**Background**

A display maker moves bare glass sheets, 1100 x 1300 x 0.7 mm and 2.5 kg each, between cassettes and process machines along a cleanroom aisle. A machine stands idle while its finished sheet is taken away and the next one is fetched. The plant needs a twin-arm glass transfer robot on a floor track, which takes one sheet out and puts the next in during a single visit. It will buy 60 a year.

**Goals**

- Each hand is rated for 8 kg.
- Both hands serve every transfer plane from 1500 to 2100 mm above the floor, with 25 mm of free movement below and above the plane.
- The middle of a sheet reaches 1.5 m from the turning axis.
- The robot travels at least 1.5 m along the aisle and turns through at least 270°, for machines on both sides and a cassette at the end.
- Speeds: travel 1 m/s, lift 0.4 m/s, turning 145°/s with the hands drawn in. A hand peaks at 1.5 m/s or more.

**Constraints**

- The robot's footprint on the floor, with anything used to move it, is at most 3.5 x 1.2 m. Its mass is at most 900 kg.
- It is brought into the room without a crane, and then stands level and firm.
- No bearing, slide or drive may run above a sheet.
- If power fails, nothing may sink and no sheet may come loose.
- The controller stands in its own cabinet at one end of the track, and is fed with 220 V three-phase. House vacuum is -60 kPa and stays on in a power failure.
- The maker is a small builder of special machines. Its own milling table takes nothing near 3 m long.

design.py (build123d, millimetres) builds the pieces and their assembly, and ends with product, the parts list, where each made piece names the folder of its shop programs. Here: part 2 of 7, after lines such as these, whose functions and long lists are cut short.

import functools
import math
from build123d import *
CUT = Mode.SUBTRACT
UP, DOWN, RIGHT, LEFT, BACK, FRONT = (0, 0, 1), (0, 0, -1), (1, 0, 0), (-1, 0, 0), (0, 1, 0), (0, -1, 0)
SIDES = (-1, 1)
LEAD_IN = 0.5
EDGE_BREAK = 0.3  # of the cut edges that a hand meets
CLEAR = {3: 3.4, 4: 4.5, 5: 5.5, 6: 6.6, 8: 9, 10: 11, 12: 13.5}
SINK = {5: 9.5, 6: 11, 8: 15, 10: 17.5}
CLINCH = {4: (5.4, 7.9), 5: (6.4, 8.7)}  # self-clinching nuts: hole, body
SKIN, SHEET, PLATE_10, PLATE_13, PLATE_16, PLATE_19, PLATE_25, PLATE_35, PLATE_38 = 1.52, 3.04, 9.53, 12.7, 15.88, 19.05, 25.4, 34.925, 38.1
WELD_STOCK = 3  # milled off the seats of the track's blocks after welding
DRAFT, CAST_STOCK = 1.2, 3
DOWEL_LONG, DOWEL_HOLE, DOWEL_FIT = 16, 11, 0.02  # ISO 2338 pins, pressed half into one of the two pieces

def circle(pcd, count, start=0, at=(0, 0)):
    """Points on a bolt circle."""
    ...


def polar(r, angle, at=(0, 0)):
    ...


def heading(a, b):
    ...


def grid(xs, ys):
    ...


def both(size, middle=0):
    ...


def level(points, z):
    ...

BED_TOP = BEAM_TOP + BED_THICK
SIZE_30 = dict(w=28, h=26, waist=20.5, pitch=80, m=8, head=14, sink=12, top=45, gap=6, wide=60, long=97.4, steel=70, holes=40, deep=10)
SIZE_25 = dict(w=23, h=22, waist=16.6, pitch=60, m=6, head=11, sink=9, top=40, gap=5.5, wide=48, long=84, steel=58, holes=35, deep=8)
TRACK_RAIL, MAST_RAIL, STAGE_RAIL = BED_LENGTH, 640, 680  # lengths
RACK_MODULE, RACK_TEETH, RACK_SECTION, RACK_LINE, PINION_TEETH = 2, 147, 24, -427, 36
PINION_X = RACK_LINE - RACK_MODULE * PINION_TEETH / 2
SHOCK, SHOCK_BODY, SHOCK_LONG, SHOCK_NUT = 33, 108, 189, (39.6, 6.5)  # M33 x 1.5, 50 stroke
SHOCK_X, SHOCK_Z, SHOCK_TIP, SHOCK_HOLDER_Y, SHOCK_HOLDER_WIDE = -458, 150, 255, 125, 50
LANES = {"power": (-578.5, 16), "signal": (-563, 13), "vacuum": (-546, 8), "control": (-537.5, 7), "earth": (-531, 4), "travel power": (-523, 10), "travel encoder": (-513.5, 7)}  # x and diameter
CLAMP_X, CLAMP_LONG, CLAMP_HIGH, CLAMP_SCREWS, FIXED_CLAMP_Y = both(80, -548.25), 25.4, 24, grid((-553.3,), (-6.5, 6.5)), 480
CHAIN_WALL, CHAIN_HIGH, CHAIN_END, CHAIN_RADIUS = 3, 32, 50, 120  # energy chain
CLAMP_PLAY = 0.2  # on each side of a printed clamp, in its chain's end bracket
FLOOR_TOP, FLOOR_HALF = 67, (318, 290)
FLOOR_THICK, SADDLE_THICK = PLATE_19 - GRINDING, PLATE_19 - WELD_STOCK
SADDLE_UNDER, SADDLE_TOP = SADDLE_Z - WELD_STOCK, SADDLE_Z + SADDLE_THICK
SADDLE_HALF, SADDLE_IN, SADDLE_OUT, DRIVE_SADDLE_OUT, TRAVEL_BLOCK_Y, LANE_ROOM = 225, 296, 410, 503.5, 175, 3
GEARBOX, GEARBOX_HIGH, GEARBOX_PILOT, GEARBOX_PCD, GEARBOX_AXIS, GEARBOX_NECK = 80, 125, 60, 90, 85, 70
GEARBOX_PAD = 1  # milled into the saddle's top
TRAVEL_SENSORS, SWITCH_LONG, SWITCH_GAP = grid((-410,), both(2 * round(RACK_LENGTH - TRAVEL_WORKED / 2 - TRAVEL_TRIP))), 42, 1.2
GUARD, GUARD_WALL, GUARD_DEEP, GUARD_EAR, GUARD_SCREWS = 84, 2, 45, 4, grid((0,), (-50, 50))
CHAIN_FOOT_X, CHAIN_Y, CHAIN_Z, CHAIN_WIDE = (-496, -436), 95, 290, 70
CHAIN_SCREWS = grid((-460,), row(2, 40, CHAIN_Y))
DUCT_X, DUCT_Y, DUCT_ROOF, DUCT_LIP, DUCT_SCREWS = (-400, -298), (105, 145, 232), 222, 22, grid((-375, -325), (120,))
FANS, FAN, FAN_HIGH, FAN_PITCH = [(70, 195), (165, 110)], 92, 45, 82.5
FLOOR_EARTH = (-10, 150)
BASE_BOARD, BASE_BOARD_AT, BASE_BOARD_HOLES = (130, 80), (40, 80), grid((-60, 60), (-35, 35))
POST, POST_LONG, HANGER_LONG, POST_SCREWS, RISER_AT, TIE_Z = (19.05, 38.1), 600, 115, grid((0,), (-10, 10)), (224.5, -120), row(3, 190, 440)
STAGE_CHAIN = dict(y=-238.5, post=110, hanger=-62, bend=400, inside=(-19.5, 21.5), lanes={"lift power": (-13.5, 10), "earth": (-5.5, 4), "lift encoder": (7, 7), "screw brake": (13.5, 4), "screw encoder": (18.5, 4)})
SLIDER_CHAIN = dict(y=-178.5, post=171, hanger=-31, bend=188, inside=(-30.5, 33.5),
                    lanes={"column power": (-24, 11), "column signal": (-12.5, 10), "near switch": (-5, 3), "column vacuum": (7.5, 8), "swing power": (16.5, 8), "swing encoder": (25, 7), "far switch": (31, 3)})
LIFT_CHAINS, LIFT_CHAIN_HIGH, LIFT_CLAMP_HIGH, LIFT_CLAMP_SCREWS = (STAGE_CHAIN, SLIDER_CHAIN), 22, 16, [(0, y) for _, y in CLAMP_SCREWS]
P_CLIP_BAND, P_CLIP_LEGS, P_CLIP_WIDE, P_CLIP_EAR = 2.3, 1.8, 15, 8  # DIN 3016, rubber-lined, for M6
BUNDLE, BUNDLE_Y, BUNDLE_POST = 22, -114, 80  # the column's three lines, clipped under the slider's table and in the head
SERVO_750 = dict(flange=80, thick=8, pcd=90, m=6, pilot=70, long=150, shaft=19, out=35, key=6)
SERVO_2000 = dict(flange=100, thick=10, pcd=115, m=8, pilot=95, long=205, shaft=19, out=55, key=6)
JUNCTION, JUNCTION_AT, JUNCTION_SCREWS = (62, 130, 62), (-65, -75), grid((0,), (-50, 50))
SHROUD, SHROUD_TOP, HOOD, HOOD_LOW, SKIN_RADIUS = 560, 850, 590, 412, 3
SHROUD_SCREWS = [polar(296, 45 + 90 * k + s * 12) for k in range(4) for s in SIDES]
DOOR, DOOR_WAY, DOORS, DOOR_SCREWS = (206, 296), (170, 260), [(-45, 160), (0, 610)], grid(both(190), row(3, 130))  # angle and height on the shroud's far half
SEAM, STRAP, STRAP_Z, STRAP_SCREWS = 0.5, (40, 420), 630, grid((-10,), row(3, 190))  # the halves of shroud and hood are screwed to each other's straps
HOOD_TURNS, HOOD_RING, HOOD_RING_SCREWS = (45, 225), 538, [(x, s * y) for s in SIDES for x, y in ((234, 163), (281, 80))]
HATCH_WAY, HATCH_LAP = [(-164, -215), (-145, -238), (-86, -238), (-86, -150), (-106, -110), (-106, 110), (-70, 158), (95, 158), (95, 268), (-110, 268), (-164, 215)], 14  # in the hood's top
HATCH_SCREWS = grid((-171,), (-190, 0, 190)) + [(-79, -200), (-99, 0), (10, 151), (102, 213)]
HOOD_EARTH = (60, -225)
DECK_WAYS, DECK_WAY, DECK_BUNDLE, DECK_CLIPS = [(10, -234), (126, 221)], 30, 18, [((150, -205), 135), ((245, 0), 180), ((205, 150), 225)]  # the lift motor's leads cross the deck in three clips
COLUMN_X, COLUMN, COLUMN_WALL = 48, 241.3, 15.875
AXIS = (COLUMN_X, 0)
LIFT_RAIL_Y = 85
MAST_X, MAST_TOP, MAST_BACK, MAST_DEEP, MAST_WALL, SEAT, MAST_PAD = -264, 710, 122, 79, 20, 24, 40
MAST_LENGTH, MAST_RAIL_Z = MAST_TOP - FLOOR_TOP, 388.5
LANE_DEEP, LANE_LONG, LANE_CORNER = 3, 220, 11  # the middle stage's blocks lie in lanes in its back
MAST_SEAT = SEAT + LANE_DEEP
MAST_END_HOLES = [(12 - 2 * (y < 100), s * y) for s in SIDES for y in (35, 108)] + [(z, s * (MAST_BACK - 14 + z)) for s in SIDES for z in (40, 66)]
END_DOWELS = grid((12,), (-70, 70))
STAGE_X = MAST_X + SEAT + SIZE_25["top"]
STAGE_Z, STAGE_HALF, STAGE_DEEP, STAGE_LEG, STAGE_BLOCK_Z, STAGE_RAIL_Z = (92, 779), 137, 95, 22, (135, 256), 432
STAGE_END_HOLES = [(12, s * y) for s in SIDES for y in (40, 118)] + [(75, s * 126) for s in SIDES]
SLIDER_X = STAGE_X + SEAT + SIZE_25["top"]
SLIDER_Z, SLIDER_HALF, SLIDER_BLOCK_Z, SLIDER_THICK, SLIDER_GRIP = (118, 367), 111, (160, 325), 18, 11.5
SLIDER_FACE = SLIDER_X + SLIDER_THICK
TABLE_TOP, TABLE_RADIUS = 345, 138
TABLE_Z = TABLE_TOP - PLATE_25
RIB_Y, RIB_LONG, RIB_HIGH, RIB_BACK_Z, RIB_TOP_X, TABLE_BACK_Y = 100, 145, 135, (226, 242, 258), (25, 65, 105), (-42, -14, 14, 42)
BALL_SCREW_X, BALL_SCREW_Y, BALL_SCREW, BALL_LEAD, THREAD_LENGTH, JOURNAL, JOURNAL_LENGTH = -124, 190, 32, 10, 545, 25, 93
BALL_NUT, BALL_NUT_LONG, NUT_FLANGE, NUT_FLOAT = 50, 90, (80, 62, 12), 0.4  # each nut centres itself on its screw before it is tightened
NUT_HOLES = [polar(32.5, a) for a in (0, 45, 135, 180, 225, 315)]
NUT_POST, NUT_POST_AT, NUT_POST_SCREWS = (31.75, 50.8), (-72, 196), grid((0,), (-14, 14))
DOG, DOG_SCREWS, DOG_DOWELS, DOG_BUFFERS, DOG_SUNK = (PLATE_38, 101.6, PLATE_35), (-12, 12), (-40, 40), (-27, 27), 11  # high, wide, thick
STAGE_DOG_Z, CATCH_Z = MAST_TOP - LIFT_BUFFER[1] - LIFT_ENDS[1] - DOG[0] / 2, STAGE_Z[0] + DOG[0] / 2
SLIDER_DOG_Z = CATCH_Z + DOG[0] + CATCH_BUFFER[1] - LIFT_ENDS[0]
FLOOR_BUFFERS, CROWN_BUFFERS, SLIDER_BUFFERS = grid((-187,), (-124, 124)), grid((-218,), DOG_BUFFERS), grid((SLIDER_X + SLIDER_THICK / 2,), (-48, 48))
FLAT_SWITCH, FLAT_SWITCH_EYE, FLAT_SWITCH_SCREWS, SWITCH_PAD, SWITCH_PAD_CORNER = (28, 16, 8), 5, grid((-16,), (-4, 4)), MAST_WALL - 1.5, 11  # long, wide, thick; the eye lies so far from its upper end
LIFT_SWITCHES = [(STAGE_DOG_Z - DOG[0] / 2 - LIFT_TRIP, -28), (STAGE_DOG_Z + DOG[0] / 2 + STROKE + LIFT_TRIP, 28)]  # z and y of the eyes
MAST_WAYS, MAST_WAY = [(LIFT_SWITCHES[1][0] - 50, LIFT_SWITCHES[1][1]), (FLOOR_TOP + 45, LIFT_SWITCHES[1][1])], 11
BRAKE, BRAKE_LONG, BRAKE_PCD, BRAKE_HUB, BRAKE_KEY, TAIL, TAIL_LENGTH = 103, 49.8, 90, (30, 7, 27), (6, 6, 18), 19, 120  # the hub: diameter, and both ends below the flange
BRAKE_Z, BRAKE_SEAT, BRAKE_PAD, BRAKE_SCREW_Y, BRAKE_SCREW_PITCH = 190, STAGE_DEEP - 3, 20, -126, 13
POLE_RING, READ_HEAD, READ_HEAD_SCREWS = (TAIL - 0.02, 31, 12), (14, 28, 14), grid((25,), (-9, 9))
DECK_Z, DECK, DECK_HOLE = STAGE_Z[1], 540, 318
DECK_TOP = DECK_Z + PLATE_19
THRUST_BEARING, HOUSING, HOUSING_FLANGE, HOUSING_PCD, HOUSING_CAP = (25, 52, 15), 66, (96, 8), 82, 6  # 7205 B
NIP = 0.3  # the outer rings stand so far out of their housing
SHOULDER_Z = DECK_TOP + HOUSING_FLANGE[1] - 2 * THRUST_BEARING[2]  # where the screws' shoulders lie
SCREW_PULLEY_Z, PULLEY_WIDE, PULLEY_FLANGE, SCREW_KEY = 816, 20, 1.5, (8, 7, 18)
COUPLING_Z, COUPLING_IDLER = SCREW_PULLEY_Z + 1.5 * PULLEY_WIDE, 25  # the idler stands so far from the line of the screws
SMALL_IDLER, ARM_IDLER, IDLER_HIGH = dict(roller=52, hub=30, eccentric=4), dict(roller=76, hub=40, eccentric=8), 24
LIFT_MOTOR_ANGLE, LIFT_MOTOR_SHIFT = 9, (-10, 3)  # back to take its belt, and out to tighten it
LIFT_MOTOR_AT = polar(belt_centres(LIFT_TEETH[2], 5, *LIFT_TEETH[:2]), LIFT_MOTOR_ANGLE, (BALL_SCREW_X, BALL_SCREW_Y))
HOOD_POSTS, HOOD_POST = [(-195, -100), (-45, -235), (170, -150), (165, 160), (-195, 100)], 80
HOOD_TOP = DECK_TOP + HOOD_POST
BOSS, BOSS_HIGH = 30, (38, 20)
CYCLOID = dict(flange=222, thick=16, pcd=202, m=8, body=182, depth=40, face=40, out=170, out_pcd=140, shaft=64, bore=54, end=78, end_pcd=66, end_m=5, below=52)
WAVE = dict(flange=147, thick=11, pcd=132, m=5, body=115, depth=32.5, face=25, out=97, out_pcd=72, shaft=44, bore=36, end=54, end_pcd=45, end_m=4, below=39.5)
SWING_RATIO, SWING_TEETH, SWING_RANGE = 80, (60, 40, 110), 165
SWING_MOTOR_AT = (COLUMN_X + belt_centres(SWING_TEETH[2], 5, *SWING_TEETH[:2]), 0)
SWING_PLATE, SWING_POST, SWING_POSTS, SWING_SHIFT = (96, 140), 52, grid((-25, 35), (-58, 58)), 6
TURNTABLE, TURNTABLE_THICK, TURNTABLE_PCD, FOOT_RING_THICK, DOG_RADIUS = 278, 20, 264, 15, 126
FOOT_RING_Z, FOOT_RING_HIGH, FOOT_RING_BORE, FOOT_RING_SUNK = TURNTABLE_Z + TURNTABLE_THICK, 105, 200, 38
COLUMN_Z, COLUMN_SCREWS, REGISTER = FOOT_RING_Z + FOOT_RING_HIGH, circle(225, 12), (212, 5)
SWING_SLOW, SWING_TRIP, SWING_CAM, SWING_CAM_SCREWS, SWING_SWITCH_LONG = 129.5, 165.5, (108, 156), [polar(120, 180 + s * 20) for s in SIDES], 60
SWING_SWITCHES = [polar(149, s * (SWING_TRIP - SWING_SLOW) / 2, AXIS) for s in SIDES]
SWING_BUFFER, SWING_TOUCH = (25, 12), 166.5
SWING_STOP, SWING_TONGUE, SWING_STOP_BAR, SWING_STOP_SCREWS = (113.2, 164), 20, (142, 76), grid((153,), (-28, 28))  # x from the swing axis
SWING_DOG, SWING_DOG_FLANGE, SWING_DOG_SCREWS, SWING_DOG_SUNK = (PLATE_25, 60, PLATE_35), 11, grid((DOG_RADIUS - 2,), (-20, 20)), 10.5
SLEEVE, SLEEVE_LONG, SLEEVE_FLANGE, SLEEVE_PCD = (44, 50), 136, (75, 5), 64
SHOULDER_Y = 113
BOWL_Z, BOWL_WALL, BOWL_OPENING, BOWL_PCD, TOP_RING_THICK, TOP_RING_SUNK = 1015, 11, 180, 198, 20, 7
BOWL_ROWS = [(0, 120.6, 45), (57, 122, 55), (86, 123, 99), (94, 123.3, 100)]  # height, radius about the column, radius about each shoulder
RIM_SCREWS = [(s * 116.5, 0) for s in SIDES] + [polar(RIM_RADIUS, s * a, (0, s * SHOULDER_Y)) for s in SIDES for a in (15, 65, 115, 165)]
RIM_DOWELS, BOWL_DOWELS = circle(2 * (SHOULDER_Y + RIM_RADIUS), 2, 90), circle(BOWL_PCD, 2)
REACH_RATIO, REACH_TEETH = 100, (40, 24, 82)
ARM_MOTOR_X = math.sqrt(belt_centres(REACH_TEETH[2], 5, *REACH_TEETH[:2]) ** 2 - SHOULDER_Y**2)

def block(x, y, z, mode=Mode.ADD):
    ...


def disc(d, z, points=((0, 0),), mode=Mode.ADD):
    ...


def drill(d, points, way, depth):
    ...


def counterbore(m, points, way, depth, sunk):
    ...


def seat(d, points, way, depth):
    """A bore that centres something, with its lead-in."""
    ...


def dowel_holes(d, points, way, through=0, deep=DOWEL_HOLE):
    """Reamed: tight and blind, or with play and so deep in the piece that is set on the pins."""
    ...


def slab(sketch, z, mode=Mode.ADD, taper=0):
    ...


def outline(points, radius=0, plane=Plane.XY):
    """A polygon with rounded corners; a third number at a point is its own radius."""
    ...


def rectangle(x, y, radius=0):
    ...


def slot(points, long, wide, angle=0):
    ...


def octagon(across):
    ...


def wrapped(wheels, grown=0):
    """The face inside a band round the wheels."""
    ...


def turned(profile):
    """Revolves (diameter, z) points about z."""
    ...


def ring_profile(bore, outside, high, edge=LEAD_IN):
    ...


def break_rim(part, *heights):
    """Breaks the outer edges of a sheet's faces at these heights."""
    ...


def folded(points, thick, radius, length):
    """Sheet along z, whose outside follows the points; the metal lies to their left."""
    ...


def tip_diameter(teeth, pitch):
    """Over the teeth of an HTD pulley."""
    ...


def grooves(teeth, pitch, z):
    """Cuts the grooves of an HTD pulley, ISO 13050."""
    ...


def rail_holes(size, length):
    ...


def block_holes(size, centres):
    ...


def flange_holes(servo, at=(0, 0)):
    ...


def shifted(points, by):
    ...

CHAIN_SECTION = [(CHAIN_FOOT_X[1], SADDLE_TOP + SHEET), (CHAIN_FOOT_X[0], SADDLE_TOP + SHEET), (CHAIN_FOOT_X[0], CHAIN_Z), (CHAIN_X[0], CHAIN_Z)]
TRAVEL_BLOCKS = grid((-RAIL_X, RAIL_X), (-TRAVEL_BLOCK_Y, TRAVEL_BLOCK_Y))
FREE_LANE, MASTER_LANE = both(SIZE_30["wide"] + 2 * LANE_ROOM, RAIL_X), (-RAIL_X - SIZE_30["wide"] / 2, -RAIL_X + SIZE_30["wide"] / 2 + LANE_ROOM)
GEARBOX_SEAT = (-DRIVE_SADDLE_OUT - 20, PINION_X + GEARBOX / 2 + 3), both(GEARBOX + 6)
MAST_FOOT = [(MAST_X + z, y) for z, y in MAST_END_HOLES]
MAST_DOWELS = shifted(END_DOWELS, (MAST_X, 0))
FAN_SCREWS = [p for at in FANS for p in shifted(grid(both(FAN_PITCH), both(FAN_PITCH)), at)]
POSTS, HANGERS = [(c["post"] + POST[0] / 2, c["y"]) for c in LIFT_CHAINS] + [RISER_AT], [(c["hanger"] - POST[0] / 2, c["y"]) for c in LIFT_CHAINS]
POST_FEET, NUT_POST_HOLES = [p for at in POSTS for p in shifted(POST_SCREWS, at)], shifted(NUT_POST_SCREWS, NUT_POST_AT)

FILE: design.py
def make_carriage_floor():
    through = (0, FLOOR_THICK)
    with BuildPart() as floor:
        slab(rectangle(both(2 * FLOOR_HALF[0]), both(2 * FLOOR_HALF[1]), 20), through)
        disc(FAN - 6, through, FANS, CUT)
        disc(CLEAR[10], through, MAST_FOOT, CUT)
        dowel_holes(6, level(MAST_DOWELS, FLOOR_THICK), DOWN)
        disc(CLEAR[8], through, POST_FEET + NUT_POST_HOLES, CUT)
        disc(6, through, SHROUD_SCREWS + FLOOR_BUFFERS + [FLOOR_EARTH], CUT)
        drill(4, level(FAN_SCREWS + shifted(JUNCTION_SCREWS, JUNCTION_AT), FLOOR_THICK), DOWN, 14.5)
        drill(3, level(shifted(BASE_BOARD_HOLES, BASE_BOARD_AT), FLOOR_THICK), DOWN, 10)
    return floor.part


def make_carriage_cheek():
    with BuildPart() as cheek:
        slab(rectangle(both(2 * SADDLE_HALF - 20), (0, SADDLE_UNDER - FLOOR_TOP)), (0, PLATE_16))
    return cheek.part


def make_saddle():
    """On two size 30 blocks, 40 x 40, in a lane that is milled after welding."""
    with BuildPart() as saddle:
        slab(rectangle((SADDLE_IN, SADDLE_OUT), both(2 * SADDLE_HALF), 3), (-WELD_STOCK, SADDLE_THICK))
        block(FREE_LANE, both(2 * SADDLE_HALF), (-WELD_STOCK, 0), CUT)
        disc(CLEAR[8], (0, SADDLE_THICK), block_holes(SIZE_30, TRAVEL_BLOCKS[2:]), CUT)
    return saddle.part


def make_drive_saddle():
    """Its blocks bear against the outer side of their lane."""
    through = (-WELD_STOCK, SADDLE_THICK)
    with BuildPart() as saddle:
        slab(rectangle((-DRIVE_SADDLE_OUT, -SADDLE_IN), both(2 * SADDLE_HALF), 6), through)
        block(MASTER_LANE, both(2 * SADDLE_HALF), (-WELD_STOCK, 0), CUT)
        slab(rectangle(*GEARBOX_SEAT, 11), (SADDLE_THICK - GEARBOX_PAD, SADDLE_THICK), CUT)
        disc(CLEAR[8], through, block_holes(SIZE_30, TRAVEL_BLOCKS[:2]), CUT)
        disc(GEARBOX_PILOT + 1, through, [(PINION_X, 0)], CUT)  # the play sets the backlash
        disc(8, through, TRAVEL_SENSORS, CUT)
        disc(6, through, circle(GEARBOX_PCD, 4, 45, (PINION_X, 0)) + CHAIN_SCREWS, CUT)
        disc(5, through, DUCT_SCREWS, CUT)
        disc(4, through, shifted(GUARD_SCREWS, (PINION_X, 0)), CUT)
    return saddle.part


def make_shock_holder():
    """Welded under the drive saddle; y is its height from the shock absorber's axis."""
    half, top = SHOCK_HOLDER_WIDE / 2, SADDLE_UNDER - SHOCK_Z
    with BuildPart() as holder:
        slab(outline([(-half, top), (-half, -half, 12), (half, -half, 12), (half, top)]), (0, PLATE_16))
        disc(SHOCK + 0.5, (0, PLATE_16), mode=CUT)
    return holder.part


def make_pinion_guard():
    """Hangs under the drive saddle; keeps fingers out of the mesh, and catches its grease."""
    window = (RACK_LINE - 3 * RACK_MODULE - PINION_X, GUARD), both(GUARD + 2), (-GUARD_DEEP, BED_TOP + RACK_SECTION + 3 - SADDLE_UNDER)
    with BuildPart() as guard:
        disc(GUARD, (-GUARD_DEEP, 0))
        slab(slot([(0, 0)], math.dist(*GUARD_SCREWS), 14, 90), (-GUARD_EAR, 0))
        disc(GUARD - 2 * GUARD_WALL, (GUARD_WALL - GUARD_DEEP, 0), mode=CUT)
        block(*window, CUT)
        disc(CLEAR[4], (-GUARD_EAR, 0), GUARD_SCREWS, CUT)
    return guard.part


def make_chain_bracket():
    with BuildPart() as bracket:
        folded(CHAIN_SECTION, SHEET, SHEET, CHAIN_WIDE)
        drill(CLEAR[6], [(x, SADDLE_TOP, CHAIN_Y + CHAIN_WIDE / 2 - y) for x, y in CHAIN_SCREWS], BACK, SHEET)
        drill(CLINCH[4][0], [(x, CHAIN_Z, CHAIN_WIDE / 2 - y) for x, y in CLAMP_SCREWS], FRONT, SHEET)
    return bracket.part


DUCT_SECTION = [(DUCT_Y[0], SADDLE_TOP), (DUCT_Y[1], SADDLE_TOP), (DUCT_Y[1], DUCT_ROOF), (DUCT_Y[2], DUCT_ROOF), (DUCT_Y[2], DUCT_ROOF - DUCT_LIP)]


def make_cable_duct():
    """Roofs the cables over on the drive saddle, where the large cover's skirt passes above them; y is its height."""
    with BuildPart() as duct:
        folded(DUCT_SECTION, SKIN, SKIN, DUCT_X[1] - DUCT_X[0])
        drill(CLEAR[5], [(y, SADDLE_TOP, x - DUCT_X[0]) for x, y in DUCT_SCREWS], BACK, SKIN)
    return duct.part


def comb(across, high, lanes, screws):
    """Grips the cables side by side, in each end of an energy chain; y is its height."""
    block((across[0] + CLAMP_PLAY, across[1] - CLAMP_PLAY), (0, high), both(CLAMP_LONG))
    for x, d in lanes.values():
        slab(slot([(x, 0)], d - 0.4, d, 90), both(CLAMP_LONG), CUT)
    drill(CLEAR[4], [(x, high, y) for x, y in screws], FRONT, high)


def make_cable_clamp():
    with BuildPart() as clamp:
        comb(CLAMP_X, CLAMP_HIGH, LANES, CLAMP_SCREWS)
    return clamp.part


def make_stage_clamp():
    with BuildPart() as clamp:
        comb(STAGE_CHAIN["inside"], LIFT_CLAMP_HIGH, STAGE_CHAIN["lanes"], LIFT_CLAMP_SCREWS)
    return clamp.part


def make_slider_clamp():
    with BuildPart() as clamp:
        comb(SLIDER_CHAIN["inside"], LIFT_CLAMP_HIGH, SLIDER_CHAIN["lanes"], LIFT_CLAMP_SCREWS)
    return clamp.part


def chain_bar(long):
    """Screwed on by its end; a chain's end bracket is screwed to its side, flush with the other end."""
    block(both(POST[0]), both(POST[1]), (0, long))
    drill(8, level(POST_SCREWS, 0), UP, 24)
    drill(4, [(POST[0] / 2, y, long - CHAIN_END / 2 + z) for y, z in LIFT_CLAMP_SCREWS], LEFT, POST[0])


def make_cable_post():
    """The lift's two chains hang from two of them; their cables are tied to the third on the way up."""
    with BuildPart() as post:
        chain_bar(POST_LONG)
    return post.part


def make_chain_hanger():
    """Under the deck and under the slider's table, for the chains' moving ends."""
    with BuildPart() as hanger:
        chain_bar(HANGER_LONG)
    return hanger.part


def half_octagon(across):
    """From the middle of one flat round to the middle of the opposite one."""
    corners = octagon(across)
    return [(SEAM / 2, -across / 2), *corners[6:], *corners[:2], (SEAM / 2, across / 2)]


SHROUD_Z = FLOOR_TOP + SHEET
SHROUD_WAY, SHROUD_WAY_Y, SHROUD_WAY_Z = 60, 168, 75
SHROUD_WAY_FACE = Plane((SHROUD / 2 * math.sqrt(2) - SHROUD_WAY_Y, SHROUD_WAY_Y, SHROUD_WAY_Z), UP, (1, 1, 0))
DOOR_FACES = [Plane((*polar(SHROUD / 2, a), z), (*polar(1, a + 90), 0), (*polar(1, a), 0)) for a, z in DOORS]


def panel(across, low, top):
    """Half a cover, which is drawn off along x. A strap is welded inside its edge at -y, and the other half's strap is screwed inside that at +y."""
    folded(half_octagon(across), SKIN, SKIN_RADIUS, top - low)
    drill(CLEAR[4], [(-x, across / 2, STRAP_Z - low + z) for x, z in STRAP_SCREWS], FRONT, SKIN)


def make_shroud_front():
    """Opens the screw's brakes, the second ball nut, the chains and the distributor."""
    with BuildPart() as half:
        panel(SHROUD, SHROUD_Z, SHROUD_TOP)
    return half.part


def make_service_door():
    """One opens fans, base board and swing drive, the other the lift motor and the first ball nut's nipple"""
    with BuildPart() as door:
        slab(rectangle(*map(both, DOOR), 8), (0, SKIN))
        break_rim(door, SKIN)
        disc(CLEAR[4], (0, SKIN), DOOR_SCREWS, CUT)
    return door.part


def make_shroud_rear():
    """The cables enter through it"""
    with BuildPart() as half:
        panel(SHROUD, SHROUD_Z, SHROUD_TOP)
        drill(SHROUD_WAY, [SHROUD_WAY_FACE.from_local_coords((0, 0, 1))], -SHROUD_WAY_FACE.z_dir, 5)
        for face in DOOR_FACES:
            extrude(face * rectangle(*map(both, DOOR_WAY), 10), 2 * SKIN, both=True, mode=CUT)
            drill(CLINCH[4][0], [face.from_local_coords((x, y, 1)) for x, y in DOOR_SCREWS], -face.z_dir, 5)
    return half.part


def make_shroud_ring():
    """Half a ring, under each half of the shroud. Lugs on the slanted sides take its screws"""
    with BuildPart() as ring:
        slab(outline(half_octagon(SHROUD + 6) + half_octagon(SHROUD - 7)[::-1]), (0, SHEET))
        for s in SIDES:
            slab(Rot(0, 0, s * 45) * rectangle((SHROUD / 2 - 3, SHROUD / 2 + 22), both(150), 6), (0, SHEET))
        disc(CLEAR[6], (0, SHEET), [p for p in SHROUD_SCREWS if p[0] > 0], CUT)
    return ring.part


def make_seam_strap():
    with BuildPart() as strap:
        slab(rectangle(*map(both, STRAP), 3), (0, SKIN))
        disc(CLINCH[4][0], (0, SKIN), STRAP_SCREWS, CUT)
    return strap.part


# ======== Lift. Mast, stage frame and slider plate lie with x upward, y toward the near end, and z toward the column
def channel(half_section, length, deep, parted_at_top):
    """A cast channel from half of its section, with stock and draft on both ends."""
    lean = deep * math.tan(math.radians(DRAFT))
    low, high = (CAST_STOCK, CAST_STOCK + lean) if parted_at_top else (CAST_STOCK + lean, CAST_STOCK)
    z0, z1 = min(p[1] for p in half_section), max(p[1] for p in half_section)
    section = half_section + [(-p[0], *p[1:]) for p in half_section[::-1]]
    extrude(outline(section, plane=Plane.YZ.offset(-20)), length + 40, dir=RIGHT)
    extrude(outline([(-low, z0), (length + low, z0), (length + high, z1), (-high, z1)], plane=Plane.XZ), 300, both=True, mode=Mode.INTERSECT)


@functools.cache
def mast_casting():
    tip, wing, pad, top = MAST_BACK + MAST_DEEP, MAST_WALL * math.sqrt(2), both(MAST_PAD, LIFT_RAIL_Y), MAST_SEAT + CAST_STOCK
    with BuildPart() as casting:
        channel([(MAST_BACK - CAST_STOCK, -CAST_STOCK, 4), (tip - 5, MAST_DEEP - 5, 3), (tip - 4.8, MAST_DEEP), (tip - wing, MAST_DEEP, 3), (MAST_BACK - wing + top + 2, top + 2, 3), (MAST_BACK - wing + top - 4, top), (pad[0], top, 2), (pad[0] - 8, MAST_WALL, 6)], MAST_LENGTH, MAST_DEEP + CAST_STOCK, True)
    return casting.part


RAIL_SIDE = LIFT_RAIL_Y - SIZE_25["w"] / 2  # the slider's near rail is pushed against a shoulder here
RAIL_LANES = both(MAST_PAD + 2 * LANE_ROOM, -LIFT_RAIL_Y), both(SIZE_25["w"], LIFT_RAIL_Y)
SWITCH_PADS = [(both(FLAT_SWITCH[0] + 12, z - FLOOR_TOP + FLAT_SWITCH_EYE - FLAT_SWITCH[0] / 2), both(FLAT_SWITCH[1] + 12, -y)) for z, y in LIFT_SWITCHES]


def make_mast():
    """Carries two size 25 rails, M6 at 60 pitch. The near one lies without play in a lane that is milled to its measured width; the far one is set parallel to it."""
    with BuildPart() as mast:
        add(mast_casting())
        block((0, MAST_LENGTH), both(500), (0, 100), Mode.INTERSECT)
        for y in RAIL_LANES:
            block((0, MAST_LENGTH), y, (MAST_SEAT, 100), CUT)
        for pad in SWITCH_PADS:
            slab(rectangle(*pad, SWITCH_PAD_CORNER), (SWITCH_PAD, MAST_WALL), CUT)
        drill(3, [(z - FLOOR_TOP + u, v - y, SWITCH_PAD) for z, y in LIFT_SWITCHES for u, v in FLAT_SWITCH_SCREWS], DOWN, 11)
        disc(MAST_WAY, (0, MAST_WALL), [(z - FLOOR_TOP, -y) for z, y in MAST_WAYS], CUT)
        drill(6, [(MAST_RAIL_Z - FLOOR_TOP + x, s * LIFT_RAIL_Y, MAST_SEAT) for x in rail_holes(SIZE_25, MAST_RAIL) for s in SIDES], DOWN, 17)
        drill(10, [(0, y, z) for z, y in MAST_END_HOLES], RIGHT, 28)
        drill(8, [(MAST_LENGTH, y, z) for z, y in MAST_END_HOLES], LEFT, 22)
        dowel_holes(6, [(0, y, z) for z, y in END_DOWELS], RIGHT, DOWEL_HOLE)
        dowel_holes(6, [(MAST_LENGTH, y, z) for z, y in END_DOWELS], LEFT)
    return mast.part


STAGE_LENGTH = STAGE_Z[1] - STAGE_Z[0]
STAGE_LAND = (210, STAGE_LENGTH), (RAIL_SIDE - 10, RAIL_SIDE)
BLOCK_LANES = both(SIZE_25["wide"] + 2 * LANE_ROOM, -LIFT_RAIL_Y), both(SIZE_25["wide"], LIFT_RAIL_Y)
LEG_PAD = both(PLATE_25 + 6, BRAKE_Z + PLATE_25 / 2 - STAGE_Z[0]), (STAGE_HALF - STAGE_LEG - 15, STAGE_HALF + 15)
BRAKE_SCREWS_Z = both(BRAKE_SCREW_PITCH, PLATE_25 / 2)
DOG_DOWEL = (10, 30)


def dog_seat(x, z, way, thick):
    """Threads and dowel holes for a stop dog, on the face at z."""
    drill(10, level(grid((x,), DOG_SCREWS), z), way, thick)
    dowel_holes(DOG_DOWEL[0], level(grid((x,), DOG_DOWELS), z), way, deep=thick)


def make_stop_dog():
    """One on the stage frame's back, one on the slider's, and one at the foot of the stage frame, which catches the slider."""
    high, wide, thick = DOG
    with BuildPart() as dog:
        block(both(high), both(wide), (0, thick))
        counterbore(10, level(grid((0,), DOG_SCREWS), thick), DOWN, thick, DOG_SUNK)
        dowel_holes(DOG_DOWEL[0], level(grid((0,), DOG_DOWELS), 0), UP, thick)
        drill(8, [(high / 2, y, thick / 2) for y in DOG_BUFFERS], LEFT, 17)
    return dog.part


@functools.cache
def stage_casting():
    lean, inner = STAGE_DEEP * math.tan(math.radians(DRAFT)), STAGE_HALF - STAGE_LEG
    with BuildPart() as casting:
        channel([(STAGE_HALF, -CAST_STOCK), (STAGE_HALF - lean, STAGE_DEEP, 3), (inner + lean, STAGE_DEEP, 3), (inner, SEAT + CAST_STOCK, 4)], STAGE_LENGTH, STAGE_DEEP + CAST_STOCK, False)
    return casting.part


def make_stage_frame():
    """On four size 25 blocks, 35 x 35; the near two, ground on both sides to one width, lie without play in a lane that is milled to fit them. Carries the slider's rails."""
    with BuildPart() as frame:
        add(stage_casting())
        block((0, STAGE_LENGTH), both(400), (0, 100), Mode.INTERSECT)
        slab(rectangle((0, STAGE_LENGTH), both(2 * SLIDER_HALF)) - rectangle(*STAGE_LAND), (SEAT, 100), CUT)
        for y in BLOCK_LANES:
            slab(rectangle((-LANE_CORNER, LANE_LONG), y, LANE_CORNER), (0, LANE_DEEP), CUT)
        block(*LEG_PAD, (BRAKE_SEAT, 100), CUT)
        drill(6, [(BRAKE_Z + z - STAGE_Z[0], -BRAKE_SCREW_Y, BRAKE_SEAT) for z in BRAKE_SCREWS_Z], DOWN, 20)
        dog_seat(STAGE_DOG_Z - STAGE_Z[0], 0, UP, SEAT)
        dog_seat(CATCH_Z - STAGE_Z[0], SEAT, DOWN, SEAT)
        drill(6, [(STAGE_RAIL_Z - STAGE_Z[0] + x, s * LIFT_RAIL_Y, SEAT) for x in rail_holes(SIZE_25, STAGE_RAIL) for s in SIDES], DOWN, 17)
        counterbore(6, level(block_holes(SIZE_25, grid([z - STAGE_Z[0] for z in STAGE_BLOCK_Z], both(2 * LIFT_RAIL_Y))), SEAT), DOWN, SEAT, SEAT - LANE_DEEP - 13)
        drill(8, [(STAGE_LENGTH, y, z) for z, y in STAGE_END_HOLES], LEFT, 22)
        dowel_holes(6, [(STAGE_LENGTH, y, z) for z, y in END_DOWELS], LEFT)
    return frame.part


def make_crown():
    """Ties the mast's wings together, and bridges from one of them to the nut post with the nut of the first ball screw."""
    nut, through, gap = (BALL_SCREW_X, BALL_SCREW_Y), (0, PLATE_19), STAGE_HALF + 4
    wing, side, ear = MAST_X + MAST_DEEP, BALL_SCREW_Y + 42, NUT_POST_AT[0] + NUT_POST[0] / 2 + 4
    with BuildPart() as crown:
        slab(outline([(MAST_X, -MAST_BACK), (wing, -MAST_BACK - MAST_DEEP, 3), (wing, -gap, 3), (STAGE_X - 3, -gap), (STAGE_X - 3, gap), (ear, gap), (ear, side), (MAST_X + side - MAST_BACK, side), (MAST_X, MAST_BACK)], 6), through)
        seat(BALL_NUT + 2 * NUT_FLOAT, level([nut], PLATE_19), DOWN, PLATE_19)
        disc(8, through, shifted(NUT_HOLES, nut), CUT)
        disc(CLEAR[8], through, MAST_FOOT + NUT_POST_HOLES, CUT)
        dowel_holes(6, level(MAST_DOWELS, 0), UP, PLATE_19)
        disc(6, through, CROWN_BUFFERS, CUT)
    return crown.part


def make_nut_post():
    """Carries the crown's ear beyond the ball nut, so that the nut stays level. Milled to its mast's measured length."""
    with BuildPart() as post:
        block(*map(both, NUT_POST), (0, MAST_LENGTH))
        drill(8, level(NUT_POST_SCREWS, 0), UP, 24)
        drill(8, level(NUT_POST_SCREWS, MAST_LENGTH), DOWN, 24)
    return post.part


SLIDER_SCREWS = grid((TABLE_Z + PLATE_25 / 2,), TABLE_BACK_Y) + grid(RIB_BACK_Z, both(2 * RIB_Y))


def make_slider_plate():
    """Faced on both sides: its thickness sets the second ball nut under its screw."""
    long = SLIDER_Z[1] - SLIDER_Z[0]
    with BuildPart() as plate:
        slab(rectangle((0, long), both(2 * SLIDER_HALF), 6), (0, SLIDER_THICK))
        counterbore(6, level(block_holes(SIZE_25, grid([z - SLIDER_Z[0] for z in SLIDER_BLOCK_Z], both(2 * LIFT_RAIL_Y))), SLIDER_THICK), DOWN, SLIDER_THICK, SLIDER_THICK - SLIDER_GRIP)
        disc(CLEAR[8], (0, SLIDER_THICK), shifted(SLIDER_SCREWS, (-SLIDER_Z[0], 0)), CUT)
        dog_seat(SLIDER_DOG_Z - SLIDER_Z[0], 0, UP, SLIDER_THICK)
        drill(6, [(long, y, x - SLIDER_X) for x, y in SLIDER_BUFFERS], LEFT, 17)
    return plate.part


def make_slider_rib():
    """x from the slider plate, y down from the table."""
    with BuildPart() as rib:
        slab(outline([(0, 0), (RIB_LONG, 0), (RIB_LONG, 34, 10), (30, RIB_HIGH, 10), (0, RIB_HIGH)]), (0, PLATE_19))
        drill(8, [(0, TABLE_Z - z, PLATE_19 / 2) for z in RIB_BACK_Z], RIGHT, 22)
        drill(8, [(x, 0, PLATE_19 / 2) for x in RIB_TOP_X], BACK, 22)
    return rib.part

RIB_TOP_SCREWS = grid([SLIDER_FACE + x for x in RIB_TOP_X], both(2 * RIB_Y))
BUNDLE_SCREW, SWING_STOP_DOWEL = (COLUMN_X + BUNDLE / 2 + P_CLIP_EAR, BUNDLE_Y), SWING_STOP_SCREWS[0][0]


def make_slider_table():
    """Carries the swing reducer; an arm reaches round the stage frame to the second ball nut, and carries the chain's hanger."""
    nut, through, leg = (BALL_SCREW_X, -BALL_SCREW_Y), (0, PLATE_25), STAGE_X + STAGE_DEEP + 4
    front, lobe, (x, y) = SWING_MOTOR_AT[0] + 47, SWING_PLATE[1] / 2, (SLIDER_CHAIN["hanger"] + 4, SLIDER_CHAIN["y"] - POST[1] / 2 - 4)
    with BuildPart() as table:
        slab(outline([(SLIDER_FACE, -SLIDER_HALF, 0), (leg, -SLIDER_HALF, 6), (leg, -STAGE_HALF - 5, 6), (nut[0] - 43, -STAGE_HALF - 5), (nut[0] - 43, nut[1] - 36, 25), (nut[0] + 36, nut[1] - 36), (nut[0] + 36, y), (x, y, 6), (x, -TABLE_RADIUS, 20),
                      (110, -TABLE_RADIUS + 10, 60), (175, -lobe, 20), (front, -lobe), (front, lobe), (175, lobe, 20), (110, TABLE_RADIUS - 10, 60), (-20, TABLE_RADIUS - 10, 60), (-60, SLIDER_HALF, 20), (SLIDER_FACE, SLIDER_HALF, 0)], 10), through)
        seat(CYCLOID["body"] + 0.1, level([AXIS], PLATE_25), DOWN, PLATE_25)
        seat(BALL_NUT + 2 * NUT_FLOAT, level([nut], PLATE_25), DOWN, PLATE_25)
        disc(8, through, circle(CYCLOID["pcd"], 12, 15, AXIS) + shifted(NUT_HOLES, nut) + SWING_SWITCHES, CUT)
        disc(CLEAR[10], through, [(COLUMN_X - x, y) for x, y in SWING_STOP_SCREWS], CUT)
        dowel_holes(DOG_DOWEL[0], [(COLUMN_X - SWING_STOP_DOWEL, 0, PLATE_25)], DOWN, deep=PLATE_25)
        disc(6, through, shifted(SWING_POSTS, SWING_MOTOR_AT) + [BUNDLE_SCREW], CUT)
        counterbore(8, level(shifted(POST_SCREWS, HANGERS[1]), PLATE_25), DOWN, PLATE_25, PLATE_25 - PLATE_19)
        counterbore(8, level(RIB_TOP_SCREWS, PLATE_25), DOWN, PLATE_25, 10)
        drill(8, [(SLIDER_FACE, y, PLATE_25 / 2) for y in TABLE_BACK_Y], RIGHT, 22)
    return table.part


def make_swing_stop():
    """x runs out from the swing axis. Its tongue carries a buffer on each side."""
    (tip, back), (front, wide) = SWING_STOP, SWING_STOP_BAR
    with BuildPart() as stop:
        block((front, back), both(wide), (0, PLATE_25))
        block((tip, front), both(SWING_TONGUE), (0, PLATE_25))
        disc(10, (0, PLATE_25), SWING_STOP_SCREWS, CUT)
        dowel_holes(DOG_DOWEL[0], [(SWING_STOP_DOWEL, 0, 0)], UP, PLATE_25)
        drill(6, [(DOG_RADIUS, SWING_TONGUE / 2, PLATE_25 / 2)], FRONT, SWING_TONGUE)
    return stop.part


def dog_wedge(x):
    """Half the thickness of the swing dog, whose sides lie flat on the buffers when they meet."""
    angle = math.radians(180 - SWING_TOUCH)
    return x * math.tan(angle) - (SWING_TONGUE / 2 + SWING_BUFFER[1]) / math.cos(angle)


SWING_DOG_X = both(SWING_DOG[0], DOG_RADIUS)


def make_swing_dog():
    """Hangs under the turntable; its flange passes over the stop."""
    with BuildPart() as dog:
        block(SWING_DOG_X, both(SWING_DOG[1]), (-SWING_DOG_FLANGE, 0))
        slab(outline([(x, -dog_wedge(x)) for x in SWING_DOG_X] + [(x, dog_wedge(x)) for x in SWING_DOG_X[::-1]]), (-SWING_DOG[2], -SWING_DOG_FLANGE))
        disc(8, (-SWING_DOG_FLANGE, 0), SWING_DOG_SCREWS, CUT)
        drill(DOG_DOWEL[0] + DOWEL_FIT, [(DOG_RADIUS, 0, 0)], DOWN, SWING_DOG_FLANGE + 2)
    return dog.part


def make_swing_cam():
    """Under the turntable, across from the dog."""
    half = 180 - (SWING_SLOW + SWING_TRIP) / 2
    with BuildPart() as cam:
        disc(2 * SWING_CAM[1], (-SHEET, 0))
        disc(2 * SWING_CAM[0], (-SHEET, 0), mode=CUT)
        slab(outline([(0, 0), polar(2 * SWING_CAM[1], 180 - half), polar(2 * SWING_CAM[1], 180 + half)]), (-SHEET, 0), Mode.INTERSECT)
        disc(CLEAR[5], (-SHEET, 0), SWING_CAM_SCREWS, CUT)
    return cam.part


BALL_SCREWS = [(BALL_SCREW_X, BALL_SCREW_Y), (BALL_SCREW_X, -BALL_SCREW_Y)]
DECK_SCREWS, DECK_DOWELS = shifted(STAGE_END_HOLES, (STAGE_X, 0)), shifted(END_DOWELS, (STAGE_X, 0))
COUPLING_SCREW = (BALL_SCREW_X - COUPLING_IDLER, -SMALL_IDLER["eccentric"])
DECK_CLIP_SCREWS = [polar(DECK_BUNDLE / 2 + P_CLIP_EAR, a, at) for at, a in DECK_CLIPS]


def make_deck():
    """Top of the middle stage: both ball screws, the lift motor and the hood hang from it."""
    through, shift, slid = (0, PLATE_19), LIFT_MOTOR_SHIFT[1] - LIFT_MOTOR_SHIFT[0], polar(sum(LIFT_MOTOR_SHIFT) / 2, LIFT_MOTOR_ANGLE, LIFT_MOTOR_AT)
    with BuildPart() as deck:
        slab(outline(octagon(DECK), 15), through)
        disc(DECK_HOLE, through, [AXIS], CUT)
        seat(HOUSING, level(BALL_SCREWS, PLATE_19), DOWN, PLATE_19)
        slab(slot([slid], shift, SERVO_2000["pilot"] + 0.4, LIFT_MOTOR_ANGLE), (0, 3.5), CUT)
        slab(slot([slid], shift, 46, LIFT_MOTOR_ANGLE), through, CUT)
        slab(slot(flange_holes(SERVO_2000, slid), shift, CLEAR[8], LIFT_MOTOR_ANGLE), through, CUT)
        disc(DECK_WAY, through, DECK_WAYS, CUT)
        disc(CLEAR[8], through, DECK_SCREWS + shifted(POST_SCREWS, HANGERS[0]), CUT)
        dowel_holes(6, level(DECK_DOWELS, 0), UP, PLATE_19)
        disc(8, through, HOOD_POSTS + [COUPLING_SCREW], CUT)
        disc(6, through, [p for at in BALL_SCREWS for p in circle(HOUSING_PCD, 4, 0, at)] + DECK_CLIP_SCREWS, CUT)
    return deck.part


BRAKE_HOLES = circle(BRAKE_PCD, 3, 30)


def make_brake_bracket():
    """Reaches from the stage frame's leg round the second screw's lower end; x and y run from that screw."""
    leg, clear = STAGE_X + BRAKE_SEAT - BALL_SCREW_X, BALL_SCREW_Y - STAGE_HALF - 6
    pad, inner = leg + BRAKE_PAD, BALL_SCREW_Y - SLIDER_HALF - 2
    with BuildPart() as bracket:
        slab(outline([(leg, inner, 0), (leg, clear, 6), (-26, clear), (-50, 22), (-12, -54), (12, -54), (50, 22), (pad, clear, 8), (pad, inner, 0)], 10), (0, PLATE_25))
        disc(POLE_RING[1] + 3, (0, PLATE_25), mode=CUT)
        disc(5, (0, PLATE_25), BRAKE_HOLES, CUT)
        drill(3, level(READ_HEAD_SCREWS, PLATE_25), DOWN, 12)
        drill(CLEAR[6], [(pad, BRAKE_SCREW_Y + BALL_SCREW_Y, z) for z in BRAKE_SCREWS_Z], LEFT, BRAKE_PAD)
    return bracket.part


HOUSING_LOW, HOUSING_TOP = HOUSING_FLANGE[1] - 2 * THRUST_BEARING[2], HOUSING_FLANGE[1] - NIP
HOUSING_PROFILE = [(45, HOUSING_LOW - 5), (HOUSING - 1.04, HOUSING_LOW - 5), (HOUSING - 0.04, HOUSING_LOW - 4.5), (HOUSING - 0.04, 0), (HOUSING_FLANGE[0], 0), (HOUSING_FLANGE[0], HOUSING_TOP),
                   (THRUST_BEARING[1] + 1, HOUSING_TOP), (THRUST_BEARING[1], HOUSING_TOP - 0.5), (THRUST_BEARING[1], HOUSING_LOW), (45, HOUSING_LOW)]


def make_bearing_housing():
    """Seat of two 7205 angular contact bearings, 52 H7."""
    with BuildPart() as housing:
        turned(HOUSING_PROFILE)
        disc(CLEAR[6], (0, HOUSING_TOP), circle(HOUSING_PCD, 4), CUT)
    return housing.part


BEARING_CAP_PROFILE = ring_profile(45, HOUSING_FLANGE[0], HOUSING_CAP)


def make_bearing_cap():
    with BuildPart() as cap:
        turned(BEARING_CAP_PROFILE)
        disc(CLEAR[6], (0, HOUSING_CAP), circle(HOUSING_PCD, 4), CUT)
    return cap.part


COLLAR_Z = SHOULDER_Z + 2 * THRUST_BEARING[2]
SHORT_COLLAR_PROFILE = ring_profile(JOURNAL + 0.1, 33, SCREW_PULLEY_Z - COLLAR_Z)
LONG_COLLAR_PROFILE = ring_profile(JOURNAL + 0.1, 33, SCREW_PULLEY_Z + PULLEY_WIDE - COLLAR_Z)


def make_short_collar():
    with BuildPart() as collar:
        turned(SHORT_COLLAR_PROFILE)
    return collar.part


def make_long_collar():
    with BuildPart() as collar:
        turned(LONG_COLLAR_PROFILE)
    return collar.part


IDLER_POST_PROFILE = ring_profile(CLEAR[8], SMALL_IDLER["hub"], COUPLING_Z - IDLER_HIGH / 2 - DECK_TOP)


def make_idler_post():
    with BuildPart() as post:
        turned(IDLER_POST_PROFILE)
    return post.part


HOOD_RING_HOLES = [polar(math.hypot(*p), heading((0, 0), p) - HOOD_TURNS[0]) for p in HOOD_RING_SCREWS]
HOOD_TOP_HOLES = [(s * x, s * y) for s in (1, -1) for x, y in HOOD_RING_SCREWS]


def make_hood_half():
    with BuildPart() as half:
        panel(HOOD, HOOD_LOW, HOOD_TOP)
        seams = [e for e in half.edges().filter_by(Axis.Z) if e.center().X < SEAM + 0.01]
        chamfer(seams + [e for f in half.faces().filter_by(Plane.XY) for e in f.edges() if e.length > 1.01 * SKIN], EDGE_BREAK)
    return half.part


def make_hood_ring():
    """Half a ring, welded inside the upper edge of a hood half, and screwed under the top"""
    with BuildPart() as ring:
        slab(outline([(*p, SKIN_RADIUS * (p[0] > SEAM)) for p in half_octagon(HOOD - 2 * SKIN) + half_octagon(HOOD_RING)[::-1]]), (-SHEET, 0))
        disc(CLINCH[4][0], (-SHEET, 0), HOOD_RING_HOLES, CUT)
    return ring.part


def make_hood_top():
    with BuildPart() as top:
        slab(outline(octagon(HOOD), SKIN_RADIUS + SKIN), (0, SHEET))
        break_rim(top, 0, SHEET)
        disc(COLUMN + 6, (0, SHEET), [AXIS], CUT)
        slab(outline(HATCH_WAY, 8), (0, SHEET), CUT)
        disc(CLEAR[8], (0, SHEET), HOOD_POSTS, CUT)
        disc(CLINCH[4][0], (0, SHEET), HATCH_SCREWS, CUT)
        disc(CLEAR[4], (0, SHEET), HOOD_TOP_HOLES, CUT)
        disc(6, (0, SHEET), [HOOD_EARTH], CUT)
    return top.part


def make_hood_hatch():
    """Opens both lift belts, their idler and the motor's nuts, with the column in place"""
    with BuildPart() as hatch:
        slab(offset(outline(HATCH_WAY), HATCH_LAP), (0, SKIN))
        break_rim(hatch, SKIN)
        disc(CLEAR[4], (0, SKIN), HATCH_SCREWS, CUT)
    return hatch.part


def boss_profile(high):
    """A boss on the hood; the screw in it holds the hood down on a post."""
    return [(CLEAR[8], 0), (BOSS, 0), (BOSS, high - 1), (BOSS - 2, high), (SINK[8], high), (SINK[8], 10), (CLEAR[8], 10)]


def make_tall_boss():
    with BuildPart() as boss:
        turned(boss_profile(BOSS_HIGH[0]))
    return boss.part


def make_short_boss():
    with BuildPart() as boss:
        turned(boss_profile(BOSS_HIGH[1]))
    return boss.part


# ======== Swing and head
def make_swing_motor_plate():
    with BuildPart() as plate:
        slab(rectangle(both(SWING_PLATE[0]), both(SWING_PLATE[1]), 10), (0, PLATE_13))
        seat(SERVO_750["pilot"], [(0, 0, 0)], UP, PLATE_13)
        disc(6, (0, PLATE_13), flange_holes(SERVO_750), CUT)
        slab(slot(SWING_POSTS, SWING_SHIFT, CLEAR[6]), (0, PLATE_13), CUT)  # it slides to take and tighten the belt
    return plate.part


def input_pulley_profile(unit, teeth):
    """Screwed under the hollow input shaft of a reducer, and centred on its end."""
    rim, tips = tip_diameter(teeth, 5) + 5, tip_diameter(teeth, 5)
    return [(unit["bore"], 2 - PULLEY_WIDE), (tips, 2 - PULLEY_WIDE), (tips, 0), (rim, 0), (rim, 3), (unit["end"] + 1, 3), (unit["end"], 2.5), (unit["end"], 0), (unit["bore"], 0)]


def input_pulley(unit, teeth):
    turned(input_pulley_profile(unit, teeth))
    grooves(teeth, 5, (2 - PULLEY_WIDE, 0))
    disc(CLEAR[unit["end_m"]], (2 - PULLEY_WIDE, 0), circle(unit["end_pcd"], 6), CUT)


def make_swing_pulley():
    with BuildPart() as pulley:
        input_pulley(CYCLOID, SWING_TEETH[0])
    return pulley.part


def make_reach_pulley():
    with BuildPart() as pulley:
        input_pulley(WAVE, REACH_TEETH[0])
    return pulley.part


COLUMN_BORE = COLUMN - 2 * COLUMN_WALL
TURNTABLE_RECESS, TURNTABLE_PILOT = CYCLOID["out"] + 0.1, FOOT_RING_BORE - 0.15
TURNTABLE_PROFILE = [(SLEEVE[1] + 0.2, 0), (TURNTABLE_RECESS, 0), (TURNTABLE_RECESS, -1.5), (TURNTABLE_RECESS + 1, -2), (TURNTABLE - 1, -2), (TURNTABLE, -1.5), (TURNTABLE, TURNTABLE_THICK),
                     (TURNTABLE_PILOT, TURNTABLE_THICK), (TURNTABLE_PILOT, TURNTABLE_THICK + 2.5), (TURNTABLE_PILOT - 1, TURNTABLE_THICK + 3), (SLEEVE[1] + 0.2, TURNTABLE_THICK + 3)]


def make_turntable():
    top = TURNTABLE_THICK + 3
    with BuildPart() as table:
        turned(TURNTABLE_PROFILE)
        disc(CLEAR[8], (0, top), circle(CYCLOID["out_pcd"], 12), CUT)
        disc(6, (-2, TURNTABLE_THICK), circle(TURNTABLE_PCD, 12, 15), CUT)
        drill(4, level(circle(SLEEVE_PCD, 3), top), DOWN, 12)
        counterbore(8, level(SWING_DOG_SCREWS, TURNTABLE_THICK), DOWN, TURNTABLE_THICK + 2, SWING_DOG_SUNK)
        dowel_holes(DOG_DOWEL[0], [(DOG_RADIUS, 0, -2)], UP, deep=TURNTABLE_THICK + 2)
        drill(5, level(SWING_CAM_SCREWS, -2), UP, 12)
    return table.part


SLEEVE_PROFILE = [(SLEEVE[0] + 2, -SLEEVE_LONG), (SLEEVE[1] - 1, -SLEEVE_LONG), (SLEEVE[1], 0.5 - SLEEVE_LONG), (SLEEVE[1], 0), (SLEEVE_FLANGE[0], 0), (SLEEVE_FLANGE[0], SLEEVE_FLANGE[1]), (SLEEVE[0] + 4, SLEEVE_FLANGE[1]), (SLEEVE[0], 3), (SLEEVE[0], 1 - SLEEVE_LONG)]


def make_cable_sleeve():
    """Keeps the cables off the reducer's spinning input shaft."""
    with BuildPart() as sleeve:
        turned(SLEEVE_PROFILE)
        disc(CLEAR[4], (0, SLEEVE_FLANGE[1]), circle(SLEEVE_PCD, 3), CUT)
    return sleeve.part


RING_SPIGOT, SPIGOT_LONG, COLUMN_LONG = REGISTER[0] - 0.1, REGISTER[1] - 1, BOWL_Z - TOP_RING_THICK - COLUMN_Z
FOOT_RING_PROFILE = [(FOOT_RING_BORE + 1, 0), (TURNTABLE, 0), (TURNTABLE, FOOT_RING_THICK), (COLUMN, FOOT_RING_THICK), (COLUMN, FOOT_RING_HIGH), (RING_SPIGOT, FOOT_RING_HIGH), (RING_SPIGOT, FOOT_RING_HIGH + SPIGOT_LONG - 1),
                     (RING_SPIGOT - 2, FOOT_RING_HIGH + SPIGOT_LONG), (FOOT_RING_BORE, FOOT_RING_HIGH + SPIGOT_LONG), (FOOT_RING_BORE, 0.5)]
TOP_RING_PROFILE = [(BOWL_OPENING, -SPIGOT_LONG), (RING_SPIGOT - 2, -SPIGOT_LONG), (RING_SPIGOT, 1 - SPIGOT_LONG), (RING_SPIGOT, 0), (COLUMN, 0), (COLUMN, TOP_RING_THICK), (BOWL_OPENING, TOP_RING_THICK)]
COLUMN_END = [(COLUMN_BORE, REGISTER[1]), (REGISTER[0], REGISTER[1]), (REGISTER[0], LEAD_IN), (REGISTER[0] + 2 * LEAD_IN, 0), (COLUMN, 0)]
COLUMN_PROFILE = COLUMN_END + [(d, COLUMN_LONG - z) for d, z in COLUMN_END[::-1]]


def make_foot_ring():
    """The column's lowest length, which is under the hood while the lift is down"""
    with BuildPart() as ring:
        turned(FOOT_RING_PROFILE)
        disc(CLEAR[6], (0, FOOT_RING_THICK), circle(TURNTABLE_PCD, 12, 15), CUT)
        counterbore(6, level(COLUMN_SCREWS, 0), UP, FOOT_RING_HIGH, FOOT_RING_SUNK)
    return ring.part


def make_column():
    """Both ends are faced and bored on the lathe, and a ring is screwed to each."""
    with BuildPart() as tube:
        turned(COLUMN_PROFILE)
        drill(6, level(COLUMN_SCREWS, 0), UP, 19)
        drill(6, level(COLUMN_SCREWS, COLUMN_LONG), DOWN, 19)
    return tube.part


BOWL_SCREWS = [polar(BOWL_PCD / 2, s * a) for s in SIDES for a in (25, 55, 125, 155)]


def make_top_ring():
    with BuildPart() as ring:
        turned(TOP_RING_PROFILE)
        counterbore(6, level(COLUMN_SCREWS, TOP_RING_THICK), DOWN, TOP_RING_THICK, TOP_RING_SUNK)
        disc(6, (-SPIGOT_LONG, TOP_RING_THICK), BOWL_SCREWS, CUT)
        dowel_holes(6, level(BOWL_DOWELS, TOP_RING_THICK), DOWN)
    return ring.part


def head_outline(middle, ends, z=0):
    return Plane.XY.offset(z) * wrapped([(0, 0, middle), (0, SHOULDER_Y, ends), (0, 0, middle), (0, -SHOULDER_Y, ends)])


BOWL_FLOOR = 9


@functools.cache
def bowl_casting():
    (_, r0, e0), (z1, r1, e1), (z2, r2, e2), (z3, r3, e3) = BOWL_ROWS
    w, floor = BOWL_WALL, BOWL_FLOOR + CAST_STOCK
    flare = [(r1 + (r2 - r1) * k / 8, e1 + (e2 - e1) * k / 8, z1 + (z2 - z1) * k / 8) for k in range(9)]
    outside = [(r0 - 0.1, e0 - 0.5, -CAST_STOCK), *flare, (r3 + 0.1, e3 + 0.3, z3 + CAST_STOCK)]
    inside = [(r0 - w - 3, e0 - w - 2, floor), (r0 - w, e0 - w + 2, floor + 4), (r1 - w, e1 - w + 1, z1 + 5), (r2 - w - 2, e2 - w - 6, z2 + 4), (r3 - w - 2, e3 - w - 6, z3 + CAST_STOCK)]
    with BuildPart() as casting:
        loft([head_outline(*r).face() for r in outside], ruled=True)
        loft([head_outline(*r).face() for r in inside], ruled=True, mode=CUT)
    return casting.part


def make_head_bowl():
    """Flares from the column out to both shoulders."""
    high = BOWL_ROWS[-1][0]
    with BuildPart() as bowl:
        add(bowl_casting())
        block(both(300), both(500), (0, high), Mode.INTERSECT)
        disc(BOWL_PCD + 13, (BOWL_FLOOR, high), mode=CUT)
        disc(BOWL_OPENING, (0, BOWL_FLOOR), mode=CUT)
        disc(CLEAR[6], (0, BOWL_FLOOR), BOWL_SCREWS, CUT)
        drill(5, level(RIM_SCREWS, high), DOWN, 12)
        dowel_holes(6, level(BOWL_DOWELS, 0), UP, BOWL_FLOOR)
        dowel_holes(4, level(RIM_DOWELS, high), DOWN)
    return bowl.part


SHOULDERS = [(0, s * SHOULDER_Y) for s in SIDES]
ARM_MOTORS = [(-s * ARM_MOTOR_X, 0) for s in SIDES]
